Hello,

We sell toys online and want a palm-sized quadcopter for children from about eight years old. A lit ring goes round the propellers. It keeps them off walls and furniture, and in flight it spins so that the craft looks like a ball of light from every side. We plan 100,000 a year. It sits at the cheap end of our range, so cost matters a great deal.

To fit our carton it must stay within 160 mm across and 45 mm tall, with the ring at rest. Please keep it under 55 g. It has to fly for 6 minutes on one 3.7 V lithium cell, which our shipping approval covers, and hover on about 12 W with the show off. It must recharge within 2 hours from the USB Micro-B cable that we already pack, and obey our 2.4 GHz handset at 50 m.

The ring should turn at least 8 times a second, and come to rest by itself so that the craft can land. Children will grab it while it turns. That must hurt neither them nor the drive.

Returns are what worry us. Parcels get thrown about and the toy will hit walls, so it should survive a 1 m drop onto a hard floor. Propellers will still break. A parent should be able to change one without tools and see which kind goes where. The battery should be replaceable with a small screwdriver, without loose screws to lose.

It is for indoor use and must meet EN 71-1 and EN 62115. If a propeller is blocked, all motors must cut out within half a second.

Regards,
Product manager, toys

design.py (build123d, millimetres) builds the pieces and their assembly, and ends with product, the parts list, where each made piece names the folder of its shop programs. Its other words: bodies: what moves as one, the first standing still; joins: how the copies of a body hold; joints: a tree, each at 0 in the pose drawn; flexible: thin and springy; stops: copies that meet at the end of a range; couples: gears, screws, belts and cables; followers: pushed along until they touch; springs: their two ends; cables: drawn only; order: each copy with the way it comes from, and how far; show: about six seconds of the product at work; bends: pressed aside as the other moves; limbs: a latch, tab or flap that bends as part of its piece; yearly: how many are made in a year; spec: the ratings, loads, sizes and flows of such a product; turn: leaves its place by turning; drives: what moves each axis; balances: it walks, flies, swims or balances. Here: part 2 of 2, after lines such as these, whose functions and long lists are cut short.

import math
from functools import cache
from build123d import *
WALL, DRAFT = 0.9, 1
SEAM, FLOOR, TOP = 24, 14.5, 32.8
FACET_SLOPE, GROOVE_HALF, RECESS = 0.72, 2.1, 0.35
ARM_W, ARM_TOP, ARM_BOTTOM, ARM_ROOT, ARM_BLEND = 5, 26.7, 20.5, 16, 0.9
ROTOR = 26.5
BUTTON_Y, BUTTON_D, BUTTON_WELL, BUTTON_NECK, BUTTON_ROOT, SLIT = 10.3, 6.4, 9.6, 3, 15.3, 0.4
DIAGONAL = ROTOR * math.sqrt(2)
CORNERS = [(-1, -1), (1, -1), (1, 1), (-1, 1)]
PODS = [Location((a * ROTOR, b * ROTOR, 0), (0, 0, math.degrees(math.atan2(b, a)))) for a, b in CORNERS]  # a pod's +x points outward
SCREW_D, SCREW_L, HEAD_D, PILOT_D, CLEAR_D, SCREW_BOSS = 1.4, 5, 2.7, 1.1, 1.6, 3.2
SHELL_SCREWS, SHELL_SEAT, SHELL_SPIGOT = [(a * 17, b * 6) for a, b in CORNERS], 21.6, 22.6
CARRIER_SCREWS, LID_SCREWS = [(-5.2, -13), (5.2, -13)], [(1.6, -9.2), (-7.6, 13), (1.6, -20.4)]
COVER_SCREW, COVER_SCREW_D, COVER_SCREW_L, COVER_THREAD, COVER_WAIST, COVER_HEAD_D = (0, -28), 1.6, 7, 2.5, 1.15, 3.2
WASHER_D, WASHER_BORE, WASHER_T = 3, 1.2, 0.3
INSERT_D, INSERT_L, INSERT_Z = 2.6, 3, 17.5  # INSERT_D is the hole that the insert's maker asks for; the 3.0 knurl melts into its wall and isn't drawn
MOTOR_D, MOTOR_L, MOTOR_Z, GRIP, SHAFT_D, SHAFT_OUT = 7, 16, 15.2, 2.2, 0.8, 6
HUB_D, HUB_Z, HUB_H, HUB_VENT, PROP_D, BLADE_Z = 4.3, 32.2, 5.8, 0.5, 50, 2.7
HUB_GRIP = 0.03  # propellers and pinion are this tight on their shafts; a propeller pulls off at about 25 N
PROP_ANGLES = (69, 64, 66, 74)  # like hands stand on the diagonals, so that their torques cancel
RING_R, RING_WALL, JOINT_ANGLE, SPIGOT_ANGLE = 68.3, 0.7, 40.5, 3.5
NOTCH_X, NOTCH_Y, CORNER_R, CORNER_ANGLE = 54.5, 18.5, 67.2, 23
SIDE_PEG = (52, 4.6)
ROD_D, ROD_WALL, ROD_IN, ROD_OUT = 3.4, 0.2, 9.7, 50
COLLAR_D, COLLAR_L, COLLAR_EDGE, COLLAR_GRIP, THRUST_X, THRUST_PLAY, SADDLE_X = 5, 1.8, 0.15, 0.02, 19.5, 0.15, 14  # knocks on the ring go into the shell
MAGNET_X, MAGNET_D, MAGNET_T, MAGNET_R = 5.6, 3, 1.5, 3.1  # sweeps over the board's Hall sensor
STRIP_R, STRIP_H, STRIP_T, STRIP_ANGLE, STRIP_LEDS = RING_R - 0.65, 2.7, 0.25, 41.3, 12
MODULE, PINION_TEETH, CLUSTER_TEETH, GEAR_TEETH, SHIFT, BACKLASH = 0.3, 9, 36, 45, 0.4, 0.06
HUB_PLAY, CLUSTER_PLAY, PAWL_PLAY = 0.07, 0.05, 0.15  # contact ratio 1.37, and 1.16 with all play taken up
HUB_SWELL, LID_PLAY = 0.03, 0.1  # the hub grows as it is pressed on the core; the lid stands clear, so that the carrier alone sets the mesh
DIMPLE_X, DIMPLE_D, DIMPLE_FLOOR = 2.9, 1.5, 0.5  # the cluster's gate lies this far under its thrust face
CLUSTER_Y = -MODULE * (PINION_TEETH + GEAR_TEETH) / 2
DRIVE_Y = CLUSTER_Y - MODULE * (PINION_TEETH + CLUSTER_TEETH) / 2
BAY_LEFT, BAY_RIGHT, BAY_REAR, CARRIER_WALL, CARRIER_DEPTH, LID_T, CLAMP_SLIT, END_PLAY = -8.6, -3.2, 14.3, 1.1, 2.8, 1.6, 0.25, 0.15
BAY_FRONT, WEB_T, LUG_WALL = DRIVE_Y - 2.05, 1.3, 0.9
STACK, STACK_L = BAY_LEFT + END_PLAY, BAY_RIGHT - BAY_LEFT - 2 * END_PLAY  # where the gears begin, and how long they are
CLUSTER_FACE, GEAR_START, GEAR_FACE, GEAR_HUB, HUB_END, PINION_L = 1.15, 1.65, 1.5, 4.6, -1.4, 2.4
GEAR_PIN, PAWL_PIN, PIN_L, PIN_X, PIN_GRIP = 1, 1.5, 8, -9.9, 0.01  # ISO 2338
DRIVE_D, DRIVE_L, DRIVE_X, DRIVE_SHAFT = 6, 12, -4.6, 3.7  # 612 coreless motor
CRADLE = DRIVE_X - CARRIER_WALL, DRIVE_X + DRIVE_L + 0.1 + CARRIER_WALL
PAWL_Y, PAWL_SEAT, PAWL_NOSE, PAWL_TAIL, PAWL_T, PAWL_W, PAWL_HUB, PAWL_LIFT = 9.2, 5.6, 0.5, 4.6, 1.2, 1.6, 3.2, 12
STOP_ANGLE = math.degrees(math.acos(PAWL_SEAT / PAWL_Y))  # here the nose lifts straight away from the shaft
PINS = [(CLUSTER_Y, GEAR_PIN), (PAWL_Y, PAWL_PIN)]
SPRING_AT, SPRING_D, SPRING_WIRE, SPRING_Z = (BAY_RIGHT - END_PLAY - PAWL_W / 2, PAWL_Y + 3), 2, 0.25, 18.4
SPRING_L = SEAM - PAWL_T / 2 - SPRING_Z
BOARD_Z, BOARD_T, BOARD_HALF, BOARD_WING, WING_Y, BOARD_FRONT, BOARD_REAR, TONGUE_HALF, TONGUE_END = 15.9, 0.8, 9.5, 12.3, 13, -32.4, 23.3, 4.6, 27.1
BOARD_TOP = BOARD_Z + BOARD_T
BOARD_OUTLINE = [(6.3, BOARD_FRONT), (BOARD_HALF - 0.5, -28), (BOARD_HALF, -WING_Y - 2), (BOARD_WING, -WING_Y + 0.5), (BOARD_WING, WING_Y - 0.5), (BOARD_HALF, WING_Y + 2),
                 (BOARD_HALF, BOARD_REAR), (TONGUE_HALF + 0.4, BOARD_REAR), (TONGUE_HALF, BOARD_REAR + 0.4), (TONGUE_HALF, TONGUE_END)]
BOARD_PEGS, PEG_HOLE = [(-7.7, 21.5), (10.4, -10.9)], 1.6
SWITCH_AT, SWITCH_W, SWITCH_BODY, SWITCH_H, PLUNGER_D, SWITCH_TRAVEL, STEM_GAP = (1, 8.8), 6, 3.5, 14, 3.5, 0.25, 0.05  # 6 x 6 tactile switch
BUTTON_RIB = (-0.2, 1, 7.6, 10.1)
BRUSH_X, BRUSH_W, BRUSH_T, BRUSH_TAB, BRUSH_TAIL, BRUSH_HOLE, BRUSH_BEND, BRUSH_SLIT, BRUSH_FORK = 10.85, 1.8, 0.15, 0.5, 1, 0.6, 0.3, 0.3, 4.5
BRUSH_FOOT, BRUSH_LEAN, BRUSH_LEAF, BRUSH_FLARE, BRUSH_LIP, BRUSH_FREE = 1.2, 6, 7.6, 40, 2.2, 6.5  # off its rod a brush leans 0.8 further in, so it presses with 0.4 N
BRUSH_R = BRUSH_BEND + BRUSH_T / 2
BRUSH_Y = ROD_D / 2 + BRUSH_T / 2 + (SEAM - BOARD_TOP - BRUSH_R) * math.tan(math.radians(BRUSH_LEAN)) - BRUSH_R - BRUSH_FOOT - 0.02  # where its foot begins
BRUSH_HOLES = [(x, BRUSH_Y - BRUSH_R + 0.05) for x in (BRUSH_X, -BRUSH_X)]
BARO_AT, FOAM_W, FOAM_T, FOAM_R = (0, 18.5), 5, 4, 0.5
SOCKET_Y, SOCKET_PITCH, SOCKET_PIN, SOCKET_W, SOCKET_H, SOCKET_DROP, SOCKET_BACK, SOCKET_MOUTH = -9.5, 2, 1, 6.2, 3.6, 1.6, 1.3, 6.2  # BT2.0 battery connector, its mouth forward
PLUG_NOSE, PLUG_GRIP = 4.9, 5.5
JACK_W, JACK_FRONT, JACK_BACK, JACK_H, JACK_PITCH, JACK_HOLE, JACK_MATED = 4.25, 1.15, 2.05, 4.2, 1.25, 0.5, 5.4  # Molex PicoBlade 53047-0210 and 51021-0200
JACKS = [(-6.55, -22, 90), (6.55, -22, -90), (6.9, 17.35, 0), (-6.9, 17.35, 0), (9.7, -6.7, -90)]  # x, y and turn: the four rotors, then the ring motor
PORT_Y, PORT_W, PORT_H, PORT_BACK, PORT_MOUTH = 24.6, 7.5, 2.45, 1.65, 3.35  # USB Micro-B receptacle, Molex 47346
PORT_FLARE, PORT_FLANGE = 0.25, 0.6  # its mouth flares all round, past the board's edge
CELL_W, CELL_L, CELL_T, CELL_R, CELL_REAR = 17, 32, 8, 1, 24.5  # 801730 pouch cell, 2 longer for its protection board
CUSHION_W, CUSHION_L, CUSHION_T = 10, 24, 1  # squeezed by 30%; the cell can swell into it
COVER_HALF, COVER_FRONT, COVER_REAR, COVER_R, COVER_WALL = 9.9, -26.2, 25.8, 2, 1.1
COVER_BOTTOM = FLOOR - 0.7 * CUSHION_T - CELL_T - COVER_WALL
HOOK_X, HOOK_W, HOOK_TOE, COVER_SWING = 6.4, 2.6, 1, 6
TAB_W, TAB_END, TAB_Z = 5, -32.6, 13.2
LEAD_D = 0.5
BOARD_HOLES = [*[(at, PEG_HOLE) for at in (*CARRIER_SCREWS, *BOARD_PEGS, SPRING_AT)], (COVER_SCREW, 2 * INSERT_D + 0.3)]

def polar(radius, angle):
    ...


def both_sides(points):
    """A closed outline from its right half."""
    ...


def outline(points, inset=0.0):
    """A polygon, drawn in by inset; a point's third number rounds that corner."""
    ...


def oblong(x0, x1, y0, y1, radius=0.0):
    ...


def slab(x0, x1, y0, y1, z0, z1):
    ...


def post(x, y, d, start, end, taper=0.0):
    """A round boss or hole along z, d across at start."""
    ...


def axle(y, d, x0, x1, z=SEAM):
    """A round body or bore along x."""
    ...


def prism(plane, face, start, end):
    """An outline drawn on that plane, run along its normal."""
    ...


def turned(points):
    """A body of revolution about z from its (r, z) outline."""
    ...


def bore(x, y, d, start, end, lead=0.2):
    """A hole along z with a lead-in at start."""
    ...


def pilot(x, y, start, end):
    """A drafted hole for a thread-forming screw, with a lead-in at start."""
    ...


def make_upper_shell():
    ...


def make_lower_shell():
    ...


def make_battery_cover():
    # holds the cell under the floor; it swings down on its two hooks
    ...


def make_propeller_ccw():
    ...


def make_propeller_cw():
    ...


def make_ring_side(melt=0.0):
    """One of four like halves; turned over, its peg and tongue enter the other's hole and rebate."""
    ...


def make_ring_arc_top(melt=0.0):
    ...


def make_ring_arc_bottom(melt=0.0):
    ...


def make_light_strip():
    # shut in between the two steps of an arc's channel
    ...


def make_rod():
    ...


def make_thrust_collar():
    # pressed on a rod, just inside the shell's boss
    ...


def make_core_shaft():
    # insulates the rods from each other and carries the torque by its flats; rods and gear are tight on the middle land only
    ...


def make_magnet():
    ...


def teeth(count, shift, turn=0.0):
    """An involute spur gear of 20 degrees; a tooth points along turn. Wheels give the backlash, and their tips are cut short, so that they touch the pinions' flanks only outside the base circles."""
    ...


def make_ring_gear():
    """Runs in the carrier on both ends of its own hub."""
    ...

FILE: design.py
def gate_dimple():
    """Keeps the stub of the cluster's gate clear of the carrier's wall."""
    return post(DIMPLE_X, 0, DIMPLE_D, 0, DIMPLE_FLOOR, 10)


def make_cluster_gear():
    with BuildPart() as part:
        extrude(teeth(CLUSTER_TEETH, -SHIFT).moved(Pos(0, 0, 0.15)), CLUSTER_FACE - 0.15, dir=(0, 0, 1))
        extrude(teeth(PINION_TEETH, SHIFT).moved(Pos(0, 0, CLUSTER_FACE)), STACK_L - CLUSTER_FACE, dir=(0, 0, 1))
        add(post(0, 0, 3.8, 0, 0.15))
        add([bore(0, 0, GEAR_PIN + CLUSTER_PLAY, 0, STACK_L), gate_dimple()], mode=Mode.SUBTRACT)
    return part.part


def make_motor_pinion():
    with BuildPart() as part:
        extrude(teeth(PINION_TEETH, SHIFT, 180), PINION_L, dir=(0, 0, 1))
        add(bore(0, 0, SHAFT_D - HUB_GRIP, PINION_L, 0), mode=Mode.SUBTRACT)
    return part.part


def make_pawl():
    """A finger with a round nose that rides the cam, and a tail that the spring pushes up."""
    half, length = PAWL_T / 2, math.sqrt(PAWL_Y ** 2 - PAWL_SEAT ** 2)
    nose = Location((*(Vector(*polar(PAWL_SEAT, STOP_ANGLE)) - Vector(PAWL_Y, 0)),), (0, 0, STOP_ANGLE))  # its +x points away from the shaft
    finger = [polar(PAWL_NOSE, 90), (1.5, PAWL_NOSE + 0.1, 0.6), (1.7, -2), (PAWL_T, -length), (-half, -length), (0.5, -1.35, 0.5), polar(PAWL_NOSE, 230)]
    with BuildPart() as part:
        with BuildSketch(Plane.XY.offset(STACK_L - PAWL_W)):
            with Locations(nose):
                add(outline(finger))
                Circle(PAWL_NOSE)
            add(outline([(0, -half), (PAWL_TAIL, -half), (PAWL_TAIL, half), (0, PAWL_T)]))
            Circle(PAWL_HUB / 2)
        extrude(amount=PAWL_W)
        add(post(0, 0, PAWL_HUB, STACK_L - PAWL_W, 0, 0.6))
        with Locations(Plane((SPRING_AT[1] - PAWL_Y, -half, STACK_L - PAWL_W / 2), z_dir=(0, -1, 0))):
            Cone(0.65, 0.45, 0.7, align=(Align.CENTER, Align.CENTER, Align.MIN))  # pip for the spring
        add(bore(0, 0, PAWL_PIN + PAWL_PLAY, 0, STACK_L), mode=Mode.SUBTRACT)
    return part.part


def carrier_frame(way):
    """The walls, bearing bosses and motor cradle that carrier and lid share, below or above their seam."""
    left, right, front, rear = BAY_LEFT - CARRIER_WALL, BAY_RIGHT + WEB_T, BAY_FRONT - CARRIER_WALL, BAY_REAR + CARRIER_WALL
    (x, y), _, (_, clamp) = LID_SCREWS
    end = SEAM + way * CARRIER_DEPTH
    corner = outline([(left, rear), (left, front + 0.8), (left + 0.8, front), (DRIVE_X, front), (DRIVE_X, BAY_FRONT), (BAY_LEFT, BAY_FRONT), (BAY_LEFT, rear)])  # bevelled for a rotor's leads
    walls = [(BAY_RIGHT, right, DRIVE_Y + 1, rear), (left, right, BAY_REAR - 0.2, rear), (BAY_RIGHT, x, y - 0.6, y + 0.6), (x - 0.6, x + 0.6, DRIVE_Y + 1, y), (x - 1, x + 1, clamp, DRIVE_Y - 1)]
    cradle = axle(DRIVE_Y, DRIVE_D + 2 * CARRIER_WALL, CRADLE[0], CRADLE[1] if way > 0 else DRIVE_X + DRIVE_L)  # the motor slides into mesh; the lid then shuts its end
    rounds = [*[axle(0, GEAR_HUB + 3 * CARRIER_WALL, *ends) for ends in ((left, BAY_LEFT), (BAY_RIGHT, right))], cradle]
    return [prism(Plane.XY, corner, SEAM, end), *[slab(*wall, SEAM, end) for wall in walls], *[shape & slab(-20, 20, -20, 20, SEAM, SEAM + way * DRIVE_D) for shape in rounds]]


def carrier_seats(play=0.0):
    """Bearings for the gear's hub, with play their halves in the lid, and the motor's seat with its openings."""
    return [axle(0, GEAR_HUB + HUB_SWELL + HUB_PLAY + 2 * play, BAY_LEFT - CARRIER_WALL, BAY_RIGHT + WEB_T), axle(DRIVE_Y, DRIVE_D - 0.04, DRIVE_X, DRIVE_X + DRIVE_L + 0.1), axle(DRIVE_Y, 3.8, *CRADLE)]


def pin_lugs(play):
    """The carrier's closed eyes for both pins, or with play their room in the lid."""
    return [axle(y, d + 2 * (LUG_WALL + play), *ends) for y, d in PINS for ends in ((BAY_LEFT - CARRIER_WALL - 3 * play, BAY_LEFT), (BAY_RIGHT, PIN_X + PIN_L + LUG_WALL))]


def pin_holes():
    """Blind at the right, with a lead-in at the left."""
    return [along_x(0, y) * bore(0, 0, d - PIN_GRIP, BAY_LEFT - CARRIER_WALL, PIN_X + PIN_L, 0.15) for y, d in PINS]


def carrier_pilots():
    """The holes of the two screws that come up through floor and board."""
    return [pilot(x, y, BOARD_TOP, FLOOR + SCREW_L + 0.55) for x, y in CARRIER_SCREWS]


def foam_shelf():
    """The plan of the shelf that carries the foam over the pressure sensor."""
    x, y = BARO_AT
    return oblong(BAY_RIGHT - 1.2, x + FOAM_W / 2 + 0.2, BAY_REAR, y + FOAM_W / 2 + 0.2, 0.5)


def make_gear_carrier():
    rim, shelf = SEAM - polar(PAWL_TAIL, PAWL_LIFT)[1] - polar(PAWL_T / 2, PAWL_LIFT)[0], BOARD_TOP + FOAM_T
    with BuildPart() as part:
        add([*carrier_frame(-1), *pin_lugs(0)])
        add([post(x, y, SCREW_BOSS, SEAM, SEAM + LID_T - SCREW_L - 1.3, 0.6) for x, y in LID_SCREWS])
        # front feet, under the motor's cradle; the left one is cut back under the pinion
        add([post(x, y, SCREW_BOSS + 0.05, SEAM - 1, BOARD_TOP, 0.6) - slab(BAY_LEFT, CRADLE[0], BAY_FRONT, 0, SEAM - CARRIER_DEPTH, SEAM) for x, y in CARRIER_SCREWS])
        # rear foot: the spring's pocket, whose rim stops the pawl's tail, and a peg through the board into the floor
        add([post(*SPRING_AT, SPRING_D + 2.1, rim, BOARD_TOP, 0.6), post(*SPRING_AT, PEG_HOLE - 0.1, BOARD_TOP, FLOOR + 0.2, DRAFT)])
        add(slab(LID_SCREWS[1][0], SPRING_AT[0], SPRING_AT[1] - 0.2, LID_SCREWS[1][1] + 0.2, rim - 2.4, rim))
        add(prism(Plane.XY, foam_shelf(), shelf, shelf + CARRIER_WALL))
        add([*carrier_seats(), *pin_holes()], mode=Mode.SUBTRACT)
        add(post(*SPRING_AT, SPRING_D + 0.3, SEAM, SPRING_Z, 0.6), mode=Mode.SUBTRACT)
        add([*carrier_pilots(), *[pilot(x, y, SEAM, SEAM + LID_T - SCREW_L - 0.55) for x, y in LID_SCREWS]], mode=Mode.SUBTRACT)
    return part.part


def clamp_slit():
    """The lid stands clear of the carrier in front of the motor, so that its front screw clamps the can."""
    return slab(-20, 20, LID_SCREWS[2][1] - SCREW_BOSS, DRIVE_Y, SEAM, SEAM + CLAMP_SLIT)


def make_gear_lid():
    with BuildPart() as part:
        add(carrier_frame(1))
        add([post(x, y, SCREW_BOSS + 0.6, SEAM, SEAM + LID_T) for x, y in LID_SCREWS])
        add([slab(PIN_X - 1, BAY_LEFT, y - d / 2 - 2, y + d / 2 + 2, SEAM, SEAM + CARRIER_DEPTH) for y, d in PINS])  # hoods that keep the pins in
        add([*carrier_seats(LID_PLAY), *pin_lugs(LID_PLAY), clamp_slit()], mode=Mode.SUBTRACT)
        add([post(x, y, HEAD_D + 0.2, SEAM + LID_T, TOP) for x, y in LID_SCREWS], mode=Mode.SUBTRACT)
        add([post(x, y, CLEAR_D, SEAM, SEAM + LID_T) for x, y in LID_SCREWS], mode=Mode.SUBTRACT)
    return part.part


def make_pawl_spring():
    with BuildPart() as part:
        with BuildSketch():
            Circle(SPRING_D / 2)
            Circle(SPRING_D / 2 - SPRING_WIRE, mode=Mode.SUBTRACT)
        extrude(amount=SPRING_L)
    return part.part


# ---------------------------------------------------------------- electrics

def make_flight_board():
    with BuildPart() as part:
        with BuildSketch():
            add(outline(both_sides(BOARD_OUTLINE)))
            for at, d in BOARD_HOLES:
                with Locations(at):
                    Circle(d / 2, mode=Mode.SUBTRACT)
            with Locations(*[Location((x, y), turn) for x, y, turn in JACKS]), GridLocations(JACK_PITCH, 0, 2, 1):
                Circle(JACK_HOLE / 2, mode=Mode.SUBTRACT)
            with Locations(*BRUSH_HOLES), GridLocations(BRUSH_W - BRUSH_TAB, 0, 2, 1):
                Circle(BRUSH_HOLE / 2, mode=Mode.SUBTRACT)
            with Locations((SOCKET_PITCH / 2, SOCKET_Y), (-SOCKET_PITCH / 2, SOCKET_Y)):
                Circle(SOCKET_PIN / 2 + 0.1, mode=Mode.SUBTRACT)
        extrude(amount=BOARD_T)
    return part.part


def make_brush():
    """A forked leaf that leans on a rod. Two tabs place it, its foot lies flat on the board and sets the lean, and the flared lips let the rod in from above."""
    with BuildPart() as part:
        with BuildSketch(Plane.YZ):
            with BuildLine():
                tab = Line((-BRUSH_R, -BRUSH_TAIL), (-BRUSH_R, -BRUSH_BEND))
                toe = JernArc(tab @ 1, tab % 1, BRUSH_R, -90)
                foot = PolarLine(toe @ 1, BRUSH_FOOT, 0)
                heel = JernArc(foot @ 1, foot % 1, BRUSH_R, 90 + BRUSH_LEAN)
                leaf = PolarLine(heel @ 1, BRUSH_LEAF, 90 + BRUSH_LEAN)
                bend = JernArc(leaf @ 1, leaf % 1, BRUSH_R, -BRUSH_FLARE)
                PolarLine(bend @ 1, BRUSH_LIP, 90 + BRUSH_LEAN - BRUSH_FLARE)
            trace(line_width=BRUSH_T)
        extrude(amount=BRUSH_W / 2, both=True)
        add(slab(BRUSH_TAB - BRUSH_W / 2, BRUSH_W / 2 - BRUSH_TAB, -1, BRUSH_T, -2, 1), mode=Mode.SUBTRACT)
        add(slab(-BRUSH_SLIT / 2, BRUSH_SLIT / 2, -3, 3, (heel @ 1).Y + polar(BRUSH_FORK, BRUSH_LEAN)[0], TOP), mode=Mode.SUBTRACT)
    return part.part


def make_sensor_foam():
    """Open-cell foam, stuck by its top under the carrier's shelf. Its bare face lies on the pressure sensor, which dents it and breathes through it."""
    with BuildPart() as part:
        with BuildSketch():
            RectangleRounded(FOAM_W, FOAM_W, FOAM_R)
        extrude(amount=FOAM_T)
    return part.part


def make_cell_cushion():
    with BuildPart() as part:
        with BuildSketch():
            RectangleRounded(CUSHION_W, CUSHION_L, FOAM_R)
        extrude(amount=CUSHION_T)
    return part.part


def motor_can(d, length):
    """A coreless motor's can and end cap, with the front bush at the top."""
    with BuildPart() as part:
        add(turned([(0, 0), (d / 2 - 0.2, 0), (d / 2, 0.3), (d / 2, length, 0.3), (1.2, length), (1.2, length + 0.4), (0, length + 0.4)]))
        add(post(0, 0, SHAFT_D + 0.04, 2, length + 1), mode=Mode.SUBTRACT)
        add(post(0, 0, d - 0.8, 2, length - 1.5), mode=Mode.SUBTRACT)
    return part.part


def motor_rotor(d, length, out):
    """Its shaft and winding."""
    with BuildPart() as part:
        add([post(0, 0, d - 1.2, 2.05, length - 1.55), post(0, 0, SHAFT_D, 3, length + out)])
        chamfer(part.edges().sort_by(Axis.Z)[-1], 0.1)
    return part.part


def make_rotor_motor():
    return motor_can(MOTOR_D, MOTOR_L)


def make_rotor_armature():
    return motor_rotor(MOTOR_D, MOTOR_L, SHAFT_OUT)


def make_ring_motor():
    return motor_can(DRIVE_D, DRIVE_L)


def make_ring_armature():
    return motor_rotor(DRIVE_D, DRIVE_L, DRIVE_SHAFT)


def jack_nose(play):
    """The part of a motor's plug that enters its socket; a rib keys it."""
    half, middle = JACK_W / 2 - 0.5 + play, (JACK_BACK - JACK_FRONT) / 2
    plan = outline(both_sides([(half, middle - 1.1 - play), (half, middle + 0.8 + play), (0.5 + play, middle + 0.8 + play), (0.5 + play, middle + 1.2 + play)]))
    return prism(Plane.XY, plan, 1, JACK_H)


def make_motor_socket():
    with BuildPart() as part:
        add(slab(-JACK_W / 2, JACK_W / 2, -JACK_FRONT, JACK_BACK, 0, JACK_H))
        add(jack_nose(-0.02), mode=Mode.SUBTRACT)
        with GridLocations(JACK_PITCH, 0, 2, 1):
            Cylinder(0.2, BOARD_T + 0.3, align=(Align.CENTER, Align.CENTER, Align.MAX))  # tails, cropped
    return part.part


def make_motor_plug():
    with BuildPart() as part:
        add([jack_nose(0), slab(-JACK_W / 2, JACK_W / 2, 0.3 - JACK_FRONT, JACK_BACK - 0.3, JACK_H, JACK_MATED)])
    return part.part


def make_charge_socket():
    """Its flanged mouth takes a USB Micro-B plug, 6.85 x 1.8."""
    shell = [(PORT_W / 2 - 1, 0), (PORT_W / 2, 1), (PORT_W / 2, PORT_H, 0.5)]
    with BuildPart() as part:
        add(prism(Plane.XZ, outline(both_sides(shell)), PORT_FLANGE - PORT_MOUTH, PORT_BACK))
        for y, flare in ((PORT_MOUTH - PORT_FLANGE, 0), (PORT_MOUTH, PORT_FLARE)):
            with BuildSketch(Plane.XZ.offset(-y)):
                add(outline(both_sides(shell), -flare))
        loft(ruled=True)
        add(prism(Plane.XZ, outline(both_sides(shell), 0.3), -PORT_MOUTH, 3.5 - PORT_MOUTH), mode=Mode.SUBTRACT)
        add(slab(-2.5, 2.5, PORT_MOUTH - 3.5, PORT_MOUTH - 0.8, PORT_H - 1.2, PORT_H - 0.6))  # tongue with the contacts
    return part.part


def make_power_switch():
    with BuildPart() as part:
        Box(SWITCH_W, SWITCH_W, SWITCH_BODY, align=(Align.CENTER, Align.CENTER, Align.MIN))
        with GridLocations(4.5, 0, 2, 1):
            Box(0.7, 9, 0.3, align=(Align.CENTER, Align.CENTER, Align.MIN))  # solder tags
        add([post(0, 0, PLUNGER_D + 0.06, 2, SWITCH_BODY), post(0, 0, PLUNGER_D + 1.1, 2 - SWITCH_TRAVEL, 3)], mode=Mode.SUBTRACT)
    return part.part


def make_switch_plunger():
    with BuildPart() as part:
        add([post(0, 0, PLUNGER_D, 2, 4), post(0, 0, PLUNGER_D, 4, SWITCH_H, DRAFT), post(0, 0, PLUNGER_D + 1, 2, 3)])
    return part.part


def plug_nose(play):
    """The part of the plug that enters its socket; two bevelled corners key it."""
    half, low = SOCKET_W / 2 - 0.6 + play, 0.6 - SOCKET_DROP - SOCKET_H - play
    section = outline(both_sides([(half - 0.7, low), (half, low + 0.7), (half, play - SOCKET_DROP - 0.6)]))
    return prism(Plane.XZ, section, SOCKET_MOUTH - PLUG_NOSE, SOCKET_MOUTH)


def make_battery_socket():
    """Right-angle BT2.0 socket on its stand-off, hung under the board so that the plug lies wholly below the floor."""
    with BuildPart() as part:
        add(slab(-SOCKET_W / 2, SOCKET_W / 2, -SOCKET_MOUTH, SOCKET_BACK, -SOCKET_DROP - SOCKET_H, 0))
        add(plug_nose(-0.02), mode=Mode.SUBTRACT)
        with GridLocations(SOCKET_PITCH, 0, 2, 1):
            Cylinder(SOCKET_PIN / 2, BOARD_T + 1, align=(Align.CENTER, Align.CENTER, Align.MIN))
    return part.part


def make_battery_plug():
    """Its waisted grip ends in a rib for finger and thumb."""
    half, end = SOCKET_W / 2, -SOCKET_MOUTH - PLUG_GRIP
    grip = outline(both_sides([(half + 0.3, end), (half + 0.3, end + 0.9), (half - 0.4, end + 1.3), (half - 0.4, -SOCKET_MOUTH - 1), (half, -SOCKET_MOUTH)]))
    with BuildPart() as part:
        add([plug_nose(0), prism(Plane.XY, grip, -SOCKET_DROP - SOCKET_H + 0.2, -SOCKET_DROP)])
    return part.part


def make_cell():
    with BuildPart() as part:
        with BuildSketch(Plane.XZ):
            RectangleRounded(CELL_W, CELL_T, CELL_R)
        extrude(amount=CELL_L)
        fillet(part.edges().group_by(Axis.Y)[0] + part.edges().group_by(Axis.Y)[-1], 0.5)
    return part.part


def pan_head(head, height, shank):
    """A cross-recessed screw; shank is its outline from the tip up."""
    with BuildPart() as part:
        add(turned([*shank, (head / 2, 0), (head / 2, height - 0.5), (head / 2 - 0.4, height), (0, height)]))
        with BuildSketch(Plane.XY.offset(height)):
            Rectangle(1.5, 0.35)
            Rectangle(0.35, 1.5)
        extrude(amount=-0.6, mode=Mode.SUBTRACT)
    return part.part


def make_screw():
    return pan_head(HEAD_D, 1.15, [(0, -SCREW_L), (0.15, -SCREW_L), (SCREW_D / 2, 1.1 - SCREW_L), (SCREW_D / 2, 0)])


def make_cover_screw():
    r, tip, neck = COVER_SCREW_D / 2, -COVER_SCREW_L, COVER_THREAD - COVER_SCREW_L
    return pan_head(COVER_HEAD_D, 1.3, [(0, tip), (r - 0.25, tip), (r, tip + 0.3), (r, neck), (COVER_WAIST / 2, neck), (COVER_WAIST / 2, 0)])


def make_retaining_washer():
    with BuildPart() as part:
        with BuildSketch():
            Circle(WASHER_D / 2)
            Circle(WASHER_BORE / 2, mode=Mode.SUBTRACT)
        extrude(amount=WASHER_T)
    return part.part


def make_insert():
    with BuildPart() as part:
        add(post(0, 0, INSERT_D, 0, -INSERT_L))
        add(post(0, 0, COVER_SCREW_D, 0, -INSERT_L), mode=Mode.SUBTRACT)
    return part.part


def dowel(d):
    with BuildPart() as part:
        add(post(0, 0, d, 0, PIN_L))
        chamfer(part.edges().filter_by(GeomType.CIRCLE), d / 10)
    return part.part


def make_gear_pin():
    return dowel(GEAR_PIN)


def make_pawl_pin():
    return dowel(PAWL_PIN)


def along_x(x, y):
    """Lays a piece that is built along z on one of the drive's axes."""
    return Location(Plane((x, y, SEAM), x_dir=(0, 1, 0), z_dir=(1, 0, 0)))


def jack_place(k):
    x, y, turn = JACKS[k]
    return Location((x, y, BOARD_TOP), (0, 0, turn))


if __name__ == "__main__":
    side, arc_top, arc_bottom, strip, rod = make_ring_side(), make_ring_arc_top(), make_ring_arc_bottom(), make_light_strip(), make_rod()
    can, armature, ccw, cw = make_rotor_motor(), make_rotor_armature(), make_propeller_ccw(), make_propeller_cw()
    screw, brush, collar, jack, jack_plug = make_screw(), make_brush(), make_thrust_collar(), make_motor_socket(), make_motor_plug()
    cups = [Pos(a * ROTOR, b * ROTOR, MOTOR_Z) for a, b in CORNERS]
    hubs = [Location((a * ROTOR, b * ROTOR, HUB_Z), (0, 0, angle)) for (a, b), angle in zip(CORNERS, PROP_ANGLES)]
    halves = [Location((0, 0, SEAM), (0, 0, turn)) for turn in (0, 180)]
    drive, upward = along_x(DRIVE_X + DRIVE_L, DRIVE_Y) * Rot(180, 0, 0), Rot(180, 0, 0)
    assembly = Compound(children=[
        make_lower_shell(),  # Lower shell-1
        make_upper_shell(),  # Upper shell-1
        make_battery_cover(),  # Battery cover-1
        *[place * can for place in cups],  # Rotor motor
        *[place * armature for place in cups],  # Rotor armature
        *[place * ccw for place in hubs[::2]],  # Propeller CCW
        *[place * cw for place in hubs[1::2]],  # Propeller CW
        *[place * Rot(flip, 0, 0) * side for flip in (180, 0) for place in halves],  # Ring side
        *[place * arc_top for place in halves],  # Ring arc top
        *[place * arc_bottom for place in halves],  # Ring arc bottom
        *[place * strip for place in halves],  # Light strip
        *[place * Pos(ROD_IN, 0, 0) * rod for place in halves],  # Rod
        *[place * Pos(THRUST_X - THRUST_PLAY - COLLAR_L, 0, 0) * Rot(0, 90, 0) * collar for place in halves],  # Thrust collar
        Pos(0, 0, SEAM) * make_core_shaft(),  # Core shaft-1
        Pos(MAGNET_X, MAGNET_R, SEAM) * Rot(90, 0, 0) * make_magnet(),  # Magnet-1
        along_x(STACK, 0) * make_ring_gear(),  # Ring gear-1
        along_x(STACK, CLUSTER_Y) * make_cluster_gear(),  # Cluster gear-1
        along_x(STACK, DRIVE_Y) * make_motor_pinion(),  # Motor pinion-1
        along_x(STACK, PAWL_Y) * make_pawl(),  # Pawl-1
        along_x(PIN_X, CLUSTER_Y) * make_gear_pin(),  # Gear pin-1
        along_x(PIN_X, PAWL_Y) * make_pawl_pin(),  # Pawl pin-1
        Pos(*SPRING_AT, SPRING_Z) * make_pawl_spring(),  # Pawl spring-1
        make_gear_carrier(),  # Gear carrier-1
        make_gear_lid(),  # Gear lid-1
        drive * make_ring_motor(),  # Ring motor-1
        drive * make_ring_armature(),  # Ring armature-1
        Pos(0, 0, BOARD_Z) * make_flight_board(),  # Flight board-1
        *[Pos(x, BRUSH_Y, BOARD_TOP) * brush for x in (BRUSH_X, -BRUSH_X)],  # Brush
        Pos(*BARO_AT, BOARD_TOP) * make_sensor_foam(),  # Sensor foam-1
        Pos(*SWITCH_AT, BOARD_TOP) * make_power_switch(),  # Power switch-1
        Pos(*SWITCH_AT, BOARD_TOP) * make_switch_plunger(),  # Switch plunger-1
        *[jack_place(k) * jack for k in range(len(JACKS))],  # Motor socket
        *[jack_place(k) * jack_plug for k in range(len(JACKS))],  # Motor plug
        Pos(0, PORT_Y, BOARD_TOP) * make_charge_socket(),  # Charge socket-1
        Pos(0, SOCKET_Y, BOARD_Z) * make_battery_socket(),  # Battery socket-1
        Pos(0, SOCKET_Y, BOARD_Z) * make_battery_plug(),  # Battery plug-1
        Pos(0, CELL_REAR, COVER_BOTTOM + COVER_WALL + CELL_T / 2) * make_cell(),  # Cell-1
        Pos(0, CELL_REAR - CELL_L / 2, FLOOR - CUSHION_T) * make_cell_cushion(),  # Cell cushion-1
        *[Pos(x, y, SHELL_SEAT) * upward * screw for x, y in SHELL_SCREWS],  # Screw
        *[Pos(x, y, FLOOR) * upward * screw for x, y in CARRIER_SCREWS],  # Screw
        *[Pos(x, y, SEAM + LID_T) * screw for x, y in LID_SCREWS],  # Screw
        Pos(*COVER_SCREW, INSERT_Z + INSERT_L) * make_insert(),  # Insert-1
        Pos(*COVER_SCREW, FLOOR - WASHER_T - 0.1) * make_retaining_washer(),  # Retaining washer-1
        Pos(*COVER_SCREW, TAB_Z) * upward * make_cover_screw(),  # Cover screw-1
    ])


def copies(name, *numbers):
    return [f"{name}-{n}" for n in numbers]


def lead(body, colour, d, *stations):
    """A wire through (point, direction) stations."""
    return {"d": d, "finish": f"{colour} plastic", "through": [[body, list(Vector(p)), list(Vector(way).normalized())] for p, way in stations]}


def plug_pin(k, side):
    """Where a lead enters a motor's plug; side 1 is the plus pin."""
    return (jack_place(k) * Pos(-side * JACK_PITCH / 2, (JACK_BACK - JACK_FRONT) / 2, JACK_MATED)).position, (0, 0, -1)

def rotor_lead(k, side, colour):
    """From under the can, up the cup's groove, along the arm and round the gearbox to its plug."""
    (a, b), place, y, z = CORNERS[k], PODS[k], side * 0.3, SEAM + side * 0.3
    local = [((-0.75, y, MOTOR_Z), (0, 0, -1)), ((-2.2, y, MOTOR_Z - 1.4), (-1, 0, 0)), ((-3.85, y, MOTOR_Z), (0, 0, 1)), ((-3.85, y, ARM_BOTTOM + 0.3), (0, 0, 1)),
             ((-5.65, y, ARM_BOTTOM + 2.1), (-1, 0, 0)), ((ARM_ROOT + 5.5 - DIAGONAL, y, ARM_BOTTOM + 2.1), (-1, 0, 0))]
    stations = [((place * Pos(*p)).position, Vector(way).rotate(Axis.Z, place.orientation.Z)) for p, way in local]
    inside = [((13, 14.2, z - 0.8), (-1, 0, 0.3)), *([((9.75, 17.85, z), (-0.8, 1, 0)), ((8.4, 20, z + 0.4), (-0.6, 1, 0))] if b < 0 else [((9.6, 16.8, z + 0.3), (-1, 0.6, 0.1))])]
    return lead("frame", colour, LEAD_D, *stations, *[((a * x, b * y, z), (a * u, b * v, w)) for (x, y, z), (u, v, w) in inside], plug_pin(k, side))


def drive_lead(side, colour):
    x, y = DRIVE_X + DRIVE_L, DRIVE_Y + side * 0.6
    return lead("frame", colour, LEAD_D, ((x, y, SEAM), (1, 0, 0)), ((x + 1.2, y, SEAM), (1, 0, 0)), ((x + 3.5 - side * 0.6, DRIVE_Y + 2.6, SEAM + 0.2), (0, 1, 0.1)),
                ((x + 3.2 - side * 0.4, JACKS[4][1] - 2.4, SEAM + 0.5 + side * 0.3), (0, 1, 0)), plug_pin(4, side))


def light_lead(a, b, colour):
    """From the end of a rod through the ring side to the end of a strip."""
    knee, corner, peg = Vector(NOTCH_X, NOTCH_Y), Vector(*polar(CORNER_R, CORNER_ANGLE)), Vector(*SIDE_PEG)
    slant = (corner - knee).normalized()
    round_ring = lambda radius, angle: (Vector(*polar(radius, angle)), Vector(*polar(1, angle + 90)))
    flat = [(Vector(ROD_OUT - 2, ROD_D / 2 + 0.2), Vector(1, 0.3)), (Vector(peg.X, 2.5), Vector(1, 0)), (Vector(NOTCH_X + 0.2, peg.Y + 0.4), Vector(0, 1)), (knee - Vector(0, 2), Vector(0, 1)),
            (knee + slant * 2, slant), (corner - slant * 2.5, slant), round_ring(CORNER_R + 0.4, CORNER_ANGLE + 2.5), round_ring(RING_R, JOINT_ANGLE - SPIGOT_ANGLE - 1), round_ring(STRIP_R + STRIP_T + 0.2, STRIP_ANGLE + 0.5)]
    return lead("ring", colour, 0.4, *[((a * p.X, b * p.Y, SEAM), (a * way.X, b * way.Y, 0)) for p, way in flat])


def cell_lead(side, colour):
    """From the plug round a loop and across under the socket to the cell: 30 mm, so that the cell comes well clear before it is unplugged."""
    end, z, low = SOCKET_Y - SOCKET_MOUTH - PLUG_GRIP, BOARD_Z - SOCKET_DROP - SOCKET_H / 2, 9.3 + side * 0.65
    return lead("frame", colour, 1, ((side * SOCKET_PITCH / 2, end, z), (0, -1, 0)), ((side * 4, end - 3, z + 0.5), (side, 0, 0)), ((side * 7, end, z), (0, 1, -0.2)),
                ((side * 7, end + 6.5, z - 1.7), (0, 1, -0.3)), ((side * 3.5, end + 9.7, low), (-side, 0, 0)), ((0, end + 9.7, low), (-side, 0, 0)), ((-side * 3.5, CELL_REAR - CELL_L, low), (0, 1, 0)))


TURQUOISE, WHITE, BLUE = "#3fdde6 plastic", "white plastic", "#3f7fc0 plastic"
ROTOR_MOTOR = "716 coreless DC motor 3.7 V 55000 rpm, 1.8 A under the propeller, 3.1 A stalled; two clockwise (red plus, blue minus) and two anticlockwise (white plus, black minus)"
RING_MOTOR = "612 coreless DC motor 3.7 V 45000 rpm, 0.6 A stalled"
SWITCH = "tactile switch 6x6x14 SMD, 2.6 N, 12 V 50 mA"
PROPELLERS = ["Propeller CCW-1", "Propeller CW-1", "Propeller CCW-2", "Propeller CW-2"]
MOTOR_SOCKETS, MOTOR_PLUGS = (copies(name, 1, 2, 3, 4, 5) for name in ("Motor socket", "Motor plug"))
LEAD_COLOURS = [("white", "black"), ("red", "blue")] * 2  # every socket has plus on pin 1: rotors 1 and 3 take the anticlockwise motors, 2 and 4 the clockwise
BUTTON_SWING = math.degrees((STEM_GAP + SWITCH_TRAVEL) / (BUTTON_ROOT - BUTTON_RIB[2]))
UP, DOWN, LEFT, RIGHT = [0, 0, 1], [0, 0, -1], [-1, 0, 0], [1, 0, 0]

product = {
    "name": "Mini quadcopter with a spinning light ring",
    "yearly": 100000,
    "pieces": {
        "Lower shell": {"folder": "lower_shell", "material": "ABS", "finish": TURQUOISE},
        "Upper shell": {"folder": "upper_shell", "material": "ABS", "finish": TURQUOISE},
        "Battery cover": {"folder": "battery_cover", "material": "ABS", "finish": TURQUOISE},
        "Propeller CCW": {"folder": "propeller_ccw", "material": "PP", "finish": BLUE},
        "Propeller CW": {"folder": "propeller_cw", "material": "PP", "finish": BLUE},
        "Ring side": {"folder": "ring_side", "material": "PP", "finish": WHITE},
        "Ring arc top": {"folder": "ring_arc_top", "material": "PP", "finish": WHITE},
        "Ring arc bottom": {"folder": "ring_arc_bottom", "material": "PP", "finish": WHITE},
        "Rod": {"folder": "rod", "material": "stainless spring steel 301", "finish": "blackened steel"},  # hard-drawn, ground tube in black nickel; brush track and solder end stay bright
        "Thrust collar": {"folder": "thrust_collar", "material": "aluminium 6061-T6", "finish": "aluminium"},
        "Core shaft": {"folder": "core_shaft", "material": "PA6-GF30", "finish": "black plastic"},
        "Ring gear": {"folder": "ring_gear", "material": "acetal (POM)", "finish": WHITE},
        "Cluster gear": {"folder": "cluster_gear", "material": "PA6", "finish": "#e8e0c8 plastic"},
        "Motor pinion": {"folder": "motor_pinion", "material": "acetal (POM)", "finish": WHITE},
        "Pawl": {"folder": "pawl", "material": "PA6", "finish": "#e8e0c8 plastic"},
        "Pawl spring": {"folder": "pawl_spring", "material": "stainless steel 304", "finish": "stainless steel"},
        "Gear carrier": {"folder": "gear_carrier", "material": "ABS", "finish": "dark grey plastic"},
        "Gear lid": {"folder": "gear_lid", "material": "ABS", "finish": "dark grey plastic"},
        "Flight board": {"folder": "flight_board", "material": "FR4", "finish": "green plastic"},
        "Brush": {"folder": "brush", "material": "phosphor bronze", "finish": "gold", "flexible": True},
        "Sensor foam": {"folder": "sensor_foam", "material": "foam", "finish": "black foam"},
        "Cell cushion": {"folder": "cell_cushion", "material": "foam", "finish": "black foam"},
        "Rotor motor": {"bought": ROTOR_MOTOR, "material": "steel", "finish": "nickel steel", "grams": 2.2},
        "Rotor armature": {"bought": ROTOR_MOTOR, "material": "steel", "finish": "steel", "grams": 0.36},
        "Ring motor": {"bought": RING_MOTOR, "material": "steel", "finish": "nickel steel", "grams": 1.1},
        "Ring armature": {"bought": RING_MOTOR, "material": "steel", "finish": "steel", "grams": 0.2},
        "Magnet": {"bought": "MAGNET 3x1.5"},
        "Motor socket": {"bought": "Molex PicoBlade 53047-0210 socket, 2 pins at 1.25, 2.5 A", "material": "PA6", "finish": WHITE, "grams": 0.06},
        "Motor plug": {"bought": "Molex PicoBlade 51021-0200 plug on the motor's leads, 2.5 A", "material": "PA6", "finish": WHITE, "grams": 0.03},
        "Charge socket": {"bought": "USB Micro-B socket Molex 47346, 5 V 1.8 A", "material": "steel", "finish": "nickel steel", "grams": 0.2},
        "Power switch": {"bought": SWITCH, "material": "steel", "finish": "steel", "grams": 0.2},
        "Switch plunger": {"bought": SWITCH, "material": "PA6", "finish": "black plastic", "grams": 0.12},
        "Light strip": {"bought": "flexible LED strip 2.7 mm, 12 LEDs with resistors, 3.7 V 0.3 W", "material": "PET", "finish": WHITE, "grams": 0.15},
        "Battery socket": {"bought": "BT2.0 battery socket, right-angle, 2 pins, 9 A", "material": "PA6", "finish": WHITE, "grams": 0.15},
        "Battery plug": {"bought": "BT2.0 battery plug on the cell's lead, 9 A", "material": "PA6", "finish": WHITE, "grams": 0.1},
        "Cell": {"bought": "LiPo pouch cell 801730 3.7 V 350 mAh 25C with protection board and thermistor", "material": "aluminium", "finish": "aluminium", "grams": 9},
        "Screw": {"bought": "TAPPING 1.4x5"},
        "Cover screw": {"bought": "captive pan head screw M1.6x7, cross recess, waisted shank", "material": "steel", "finish": "zinc steel",
                        "threads": [{"male": True, "d": COVER_SCREW_D, "pitch": 0.35, "from": [0, 0, COVER_THREAD - COVER_SCREW_L], "to": [0, 0, -COVER_SCREW_L]}]},
        "Retaining washer": {"bought": "nylon retaining washer for a captive M1.6 screw, 1.2 x 3 x 0.3", "material": "PA6", "finish": WHITE, "flexible": True},
        "Insert": {"bought": "INSERT M1.6x3"},
        "Gear pin": {"bought": "ISO2338 1x8"},
        "Pawl pin": {"bought": "ISO2338 1.5x8"},
    },
    "bodies": {
        "frame": ["Lower shell-1"],
        **{f"rotor {k + 1}": [f"Rotor armature-{k + 1}", name] for k, name in enumerate(PROPELLERS)},
        "ring": ["Core shaft-1", "Ring gear-1", "Magnet-1", *copies("Ring side", 1, 2, 3, 4), *[c for name in ("Rod", "Thrust collar", "Ring arc top", "Ring arc bottom", "Light strip") for c in copies(name, 1, 2)]],
        "cluster": ["Cluster gear-1"],
        "ring motor": ["Ring armature-1", "Motor pinion-1"],
        "pawl": ["Pawl-1"],
        "switch": ["Switch plunger-1"],
    },
    "joins": [
        ["Upper shell-1", "Lower shell-1", "snap"],
        *[[c, "Lower shell-1", "press"] for c in copies("Rotor motor", 1, 2, 3, 4)],
        *[[name, f"Rotor armature-{k + 1}", "press"] for k, name in enumerate(PROPELLERS)],
        ["Motor pinion-1", "Ring armature-1", "press"],
        ["Insert-1", "Lower shell-1", "press"],  # set in hot, so that the plastic flows into its knurl
        *[[c, "Core shaft-1", "press"] for c in ("Ring gear-1", "Rod-1", "Rod-2")],  # on the shaft's middle land; all three are also shut in between shoulders
        *[[f"Thrust collar-{n}", f"Rod-{n}", "press"] for n in (1, 2)],
        ["Magnet-1", "Core shaft-1", "glue"],
        *[[c, "Gear carrier-1", "press"] for c in ("Gear pin-1", "Pawl pin-1")],  # the lid's hoods also shut them in
        # Four ultrasonic welds, each along a shear joint 0.24 tight; the sides close over the arcs' spigots and the core's necks
        *[[f"Ring arc top-{n}", f"Ring arc bottom-{n}", "weld"] for n in (1, 2)],
        *[[f"Ring side-{n}", f"Ring side-{n + 2}", "weld"] for n in (1, 2)],
        *[[c, "Flight board-1", "solder"] for c in ("Brush-1", "Brush-2", "Battery socket-1", "Charge socket-1", "Power switch-1", *MOTOR_SOCKETS)],
        *[[plug, socket, "press"] for plug, socket in zip(MOTOR_PLUGS, MOTOR_SOCKETS)],
        ["Sensor foam-1", "Gear carrier-1", "glue"], ["Cell cushion-1", "Lower shell-1", "glue"],
        ["Battery plug-1", "Battery socket-1", "press"],
    ],
    "joints": [
        *[{"name": f"rotor {k + 1}", "type": "hinge", "on": "frame", "moves": f"rotor {k + 1}", "at": [a * ROTOR, b * ROTOR, MOTOR_Z + MOTOR_L], "axis": UP} for k, (a, b) in enumerate(CORNERS)],
        {"name": "ring", "type": "hinge", "on": "frame", "moves": "ring", "at": [0, 0, SEAM], "axis": RIGHT},
        {"name": "cluster", "type": "hinge", "on": "frame", "moves": "cluster", "at": [STACK, CLUSTER_Y, SEAM], "axis": RIGHT},
        {"name": "ring motor", "type": "hinge", "on": "frame", "moves": "ring motor", "at": [DRIVE_X, DRIVE_Y, SEAM], "axis": RIGHT},
        {"name": "pawl", "type": "hinge", "on": "frame", "moves": "pawl", "at": [STACK, PAWL_Y, SEAM], "axis": LEFT, "range": [0, PAWL_LIFT]},
        {"name": "switch", "type": "slide", "on": "frame", "moves": "switch", "at": [*SWITCH_AT, BOARD_TOP + SWITCH_BODY], "axis": DOWN, "range": [0, SWITCH_TRAVEL]},
    ],
    "limbs": [{"name": "button", "of": "Upper shell-1", "box": [[-BUTTON_D / 2 - 0.05, BUTTON_Y - BUTTON_D / 2 - 0.05, BOARD_TOP + SWITCH_H], [BUTTON_D / 2 + 0.05, BUTTON_ROOT - 0.2, TOP + 1]],
               "at": [0, BUTTON_ROOT, TOP - RECESS - WALL / 2], "axis": RIGHT, "range": [0, BUTTON_SWING]}],
    "stops": [{"joint": "pawl", "at": 0, "between": ["Pawl-1", "Ring gear-1"]}, {"joint": "pawl", "at": PAWL_LIFT, "between": ["Pawl-1", "Gear carrier-1"]}],
    "couples": [
        {"follows": "cluster", "drive": "ring", "ratio": -GEAR_TEETH / PINION_TEETH, "between": ["Cluster gear-1", "Ring gear-1"]},
        {"follows": "ring motor", "drive": "cluster", "ratio": -CLUSTER_TEETH / PINION_TEETH, "between": ["Motor pinion-1", "Cluster gear-1"]},
    ],
    "followers": [{"joint": "pawl", "between": ["Pawl-1", "Ring gear-1"], "toward": -1}, {"joint": "switch", "between": ["Switch plunger-1", "button"], "toward": -1}],
    "springs": [{"copy": "Pawl spring-1", "from": ["frame", [*SPRING_AT, SPRING_Z]], "to": ["pawl", [*SPRING_AT, SPRING_Z + SPRING_L]]}],
    "bends": [["Brush-1", "Rod-1"], ["Brush-2", "Rod-2"]],
    "drives": [
        *[{"joint": f"rotor {n}", "by": [f"Rotor motor-{n}", f"Rotor armature-{n}"], "rated": 0.0007, "peak": 0.0018, "speed": 24000 * 6, "brake": False} for n in (1, 2, 3, 4)],
        {"joint": "ring", "by": ["Ring motor-1", "Ring armature-1"], "rated": 0.0025, "peak": 0.007, "speed": 600 * 6, "brake": False},
    ],
    "balances": True,
    # Rails: VBAT, the cell's 3.7 V through plug J1 and shunt R15, 4.0 A in hover and 8 A at full throttle; +3V0 from regulator U5, 40 mA, which button SW1 turns on and the controller holds;
    # VUSB, 5 V from socket J4 in the tail, from which U6 charges the cell in place at 0.3 A while the controller locks the motors.
    # Rotor motors M1 to M4, 0.98 A each in hover and 1.8 A at full throttle, when they lift 80 g in all: MOSFETs Q1 to Q4 with flywheel diodes, two leads each through the arms to a keyed plug.
    # Amplifier U7 reads the shunt; the controller cuts all motors within 0.2 s when a blocked blade draws more than the throttle asks for.
    # Ring motor M5, 0.6 A: bridge U8, with brake and overload protection, two leads to a keyed plug. Hall sensor U9 reads the ring's angle from the magnet, and the controller parks a knocked ring again.
    # Light strips, 0.16 A: VBAT, resettable fuse F1, right brush and rod, red leads, strips, black leads, left rod and brush, MOSFET Q5.
    # Motion sensor U3, pressure sensor U4 and radio U2 are on the board. The stop is a radio command; pull-downs hold every drive off without the controller.
    "cables": [
        *[rotor_lead(k, side, colour) for k in range(4) for side, colour in zip((1, -1), LEAD_COLOURS[k])],
        drive_lead(1, "red"), drive_lead(-1, "blue"),
        *[light_lead(a, b, "red" if a > 0 else "black") for a, b in CORNERS],
        cell_lead(1, "red"), cell_lead(-1, "black"),
    ],
    "order": [
        {"put": ["Lower shell-1"]},
        {"put": ["Insert-1"], "from": UP, "travel": 6},
        {"group": "board", "steps": [
            {"put": ["Flight board-1"]},
            {"put": ["Power switch-1", "Switch plunger-1"], "from": UP, "travel": 5},
            {"put": ["Battery socket-1"], "from": DOWN, "travel": 5},
            {"put": ["Brush-1", "Brush-2", "Charge socket-1", *MOTOR_SOCKETS], "from": UP, "travel": 5}]},
        {"put": ["@board"], "from": UP, "travel": 25},
        *[{"put": [f"Rotor motor-{n}", f"Rotor armature-{n}"], "from": UP, "travel": 15} for n in (1, 2, 3, 4)],
        {"put": MOTOR_PLUGS[:4], "from": UP, "travel": 6},
        {"group": "ring motor", "steps": [{"put": ["Ring motor-1", "Ring armature-1"]}, {"put": ["Motor pinion-1"], "from": LEFT, "travel": 5}]},
        *[{"group": f"arc {n}", "steps": [{"put": [f"Ring arc bottom-{n}"]}, {"put": [f"Light strip-{n}"], "from": UP, "travel": 5}, {"put": [f"Ring arc top-{n}"], "from": UP, "travel": 6}]} for n in (1, 2)],
        *[{"group": f"rod {n}", "steps": [{"put": [f"Rod-{n}"]}, {"put": [f"Thrust collar-{n}"], "from": way, "travel": 12}]} for n, way in ((1, LEFT), (2, RIGHT))],
        {"group": "ring", "steps": [
            {"put": ["Core shaft-1"]},
            {"put": ["Magnet-1"], "from": [0, 1, 0], "travel": 4},
            {"put": ["Ring gear-1"], "from": LEFT, "travel": 60},
            {"put": ["@rod 2"], "from": LEFT, "travel": 50},
            {"put": ["@rod 1"], "from": RIGHT, "travel": 50},
            {"put": copies("Ring side", 1, 2), "from": DOWN, "travel": 8},
            {"put": ["@arc 1"], "from": UP, "travel": 8},
            {"put": ["@arc 2"], "from": UP, "travel": 8},
            {"put": copies("Ring side", 3, 4), "from": UP, "travel": 8}]},
        # The gearbox is built piece by piece in its carrier, closed and run, and goes in as one; one gripper holds cluster or pawl while the other presses its pin
        {"group": "gearbox", "steps": [
            {"put": ["Gear carrier-1"]},
            {"put": ["Sensor foam-1"], "from": DOWN, "travel": 5},
            {"put": ["@ring"], "from": UP, "travel": 15},
            {"put": ["Cluster gear-1"], "path": [[0, -0.75, 0], [0, 0, 15]]},
            {"put": ["Gear pin-1"], "from": LEFT, "travel": 10},
            {"put": ["Pawl spring-1"], "from": UP, "travel": 10},
            {"put": ["Pawl-1"], "from": UP, "travel": 10},
            {"put": ["Pawl pin-1"], "from": LEFT, "travel": 10},
            {"put": ["@ring motor"], "path": [[1.5, 0, 0], [0, 0, 15]]},
            {"put": ["Gear lid-1"], "from": UP, "travel": 15},
            {"put": copies("Screw", 7, 8, 9), "from": UP, "travel": 12}]},
        {"put": ["@gearbox"], "from": UP, "travel": 25},
        {"put": copies("Screw", 5, 6), "from": DOWN, "travel": 10},
        {"put": MOTOR_PLUGS[4:], "from": UP, "travel": 6},
        {"put": ["Upper shell-1"], "from": UP, "travel": 25},
        {"put": copies("Screw", 1, 2, 3, 4), "from": DOWN, "travel": 12},
        {"put": ["Cell cushion-1"], "from": DOWN, "travel": 5},
        {"put": ["Battery plug-1"], "path": [[0, -PLUG_NOSE - 0.2, 0], [0, 0, -10]]},  # the cell lies beside the craft on this plug's leads until the cover takes it up
        {"group": "battery", "steps": [{"put": ["Battery cover-1"]}, {"put": ["Retaining washer-1", "Cell-1"], "from": UP, "travel": 12}]},
        {"put": ["@battery"], "turn": {"at": [0, COVER_REAR, FLOOR], "axis": RIGHT, "angle": COVER_SWING}, "path": [[0, -HOOK_TOE, 0], [0, 0, -12]]},
        {"put": ["Cover screw-1"], "from": DOWN, "travel": 10},  # it threads its way through the washer, which then stays on its waist
        {"put": PROPELLERS, "from": UP, "travel": 10},
    ],
    "show": [
        {"move": {"button": BUTTON_SWING}, "seconds": 0.3}, {"move": {"button": 0}, "seconds": 0.2}, {"light": True, "seconds": 0.3},
        {"move": {f"rotor {n}": (-1) ** (n + 1) * 1440 for n in (1, 2, 3, 4)}, "seconds": 1.5},
        {"move": {"ring": 720, **{f"rotor {n}": (-1) ** (n + 1) * 6480 for n in (1, 2, 3, 4)}}, "seconds": 4, "steady": True},
    ],
    "spec": {"grams": 47, "volts": 3.7, "watts": 12, "run_hours": 0.1},
}
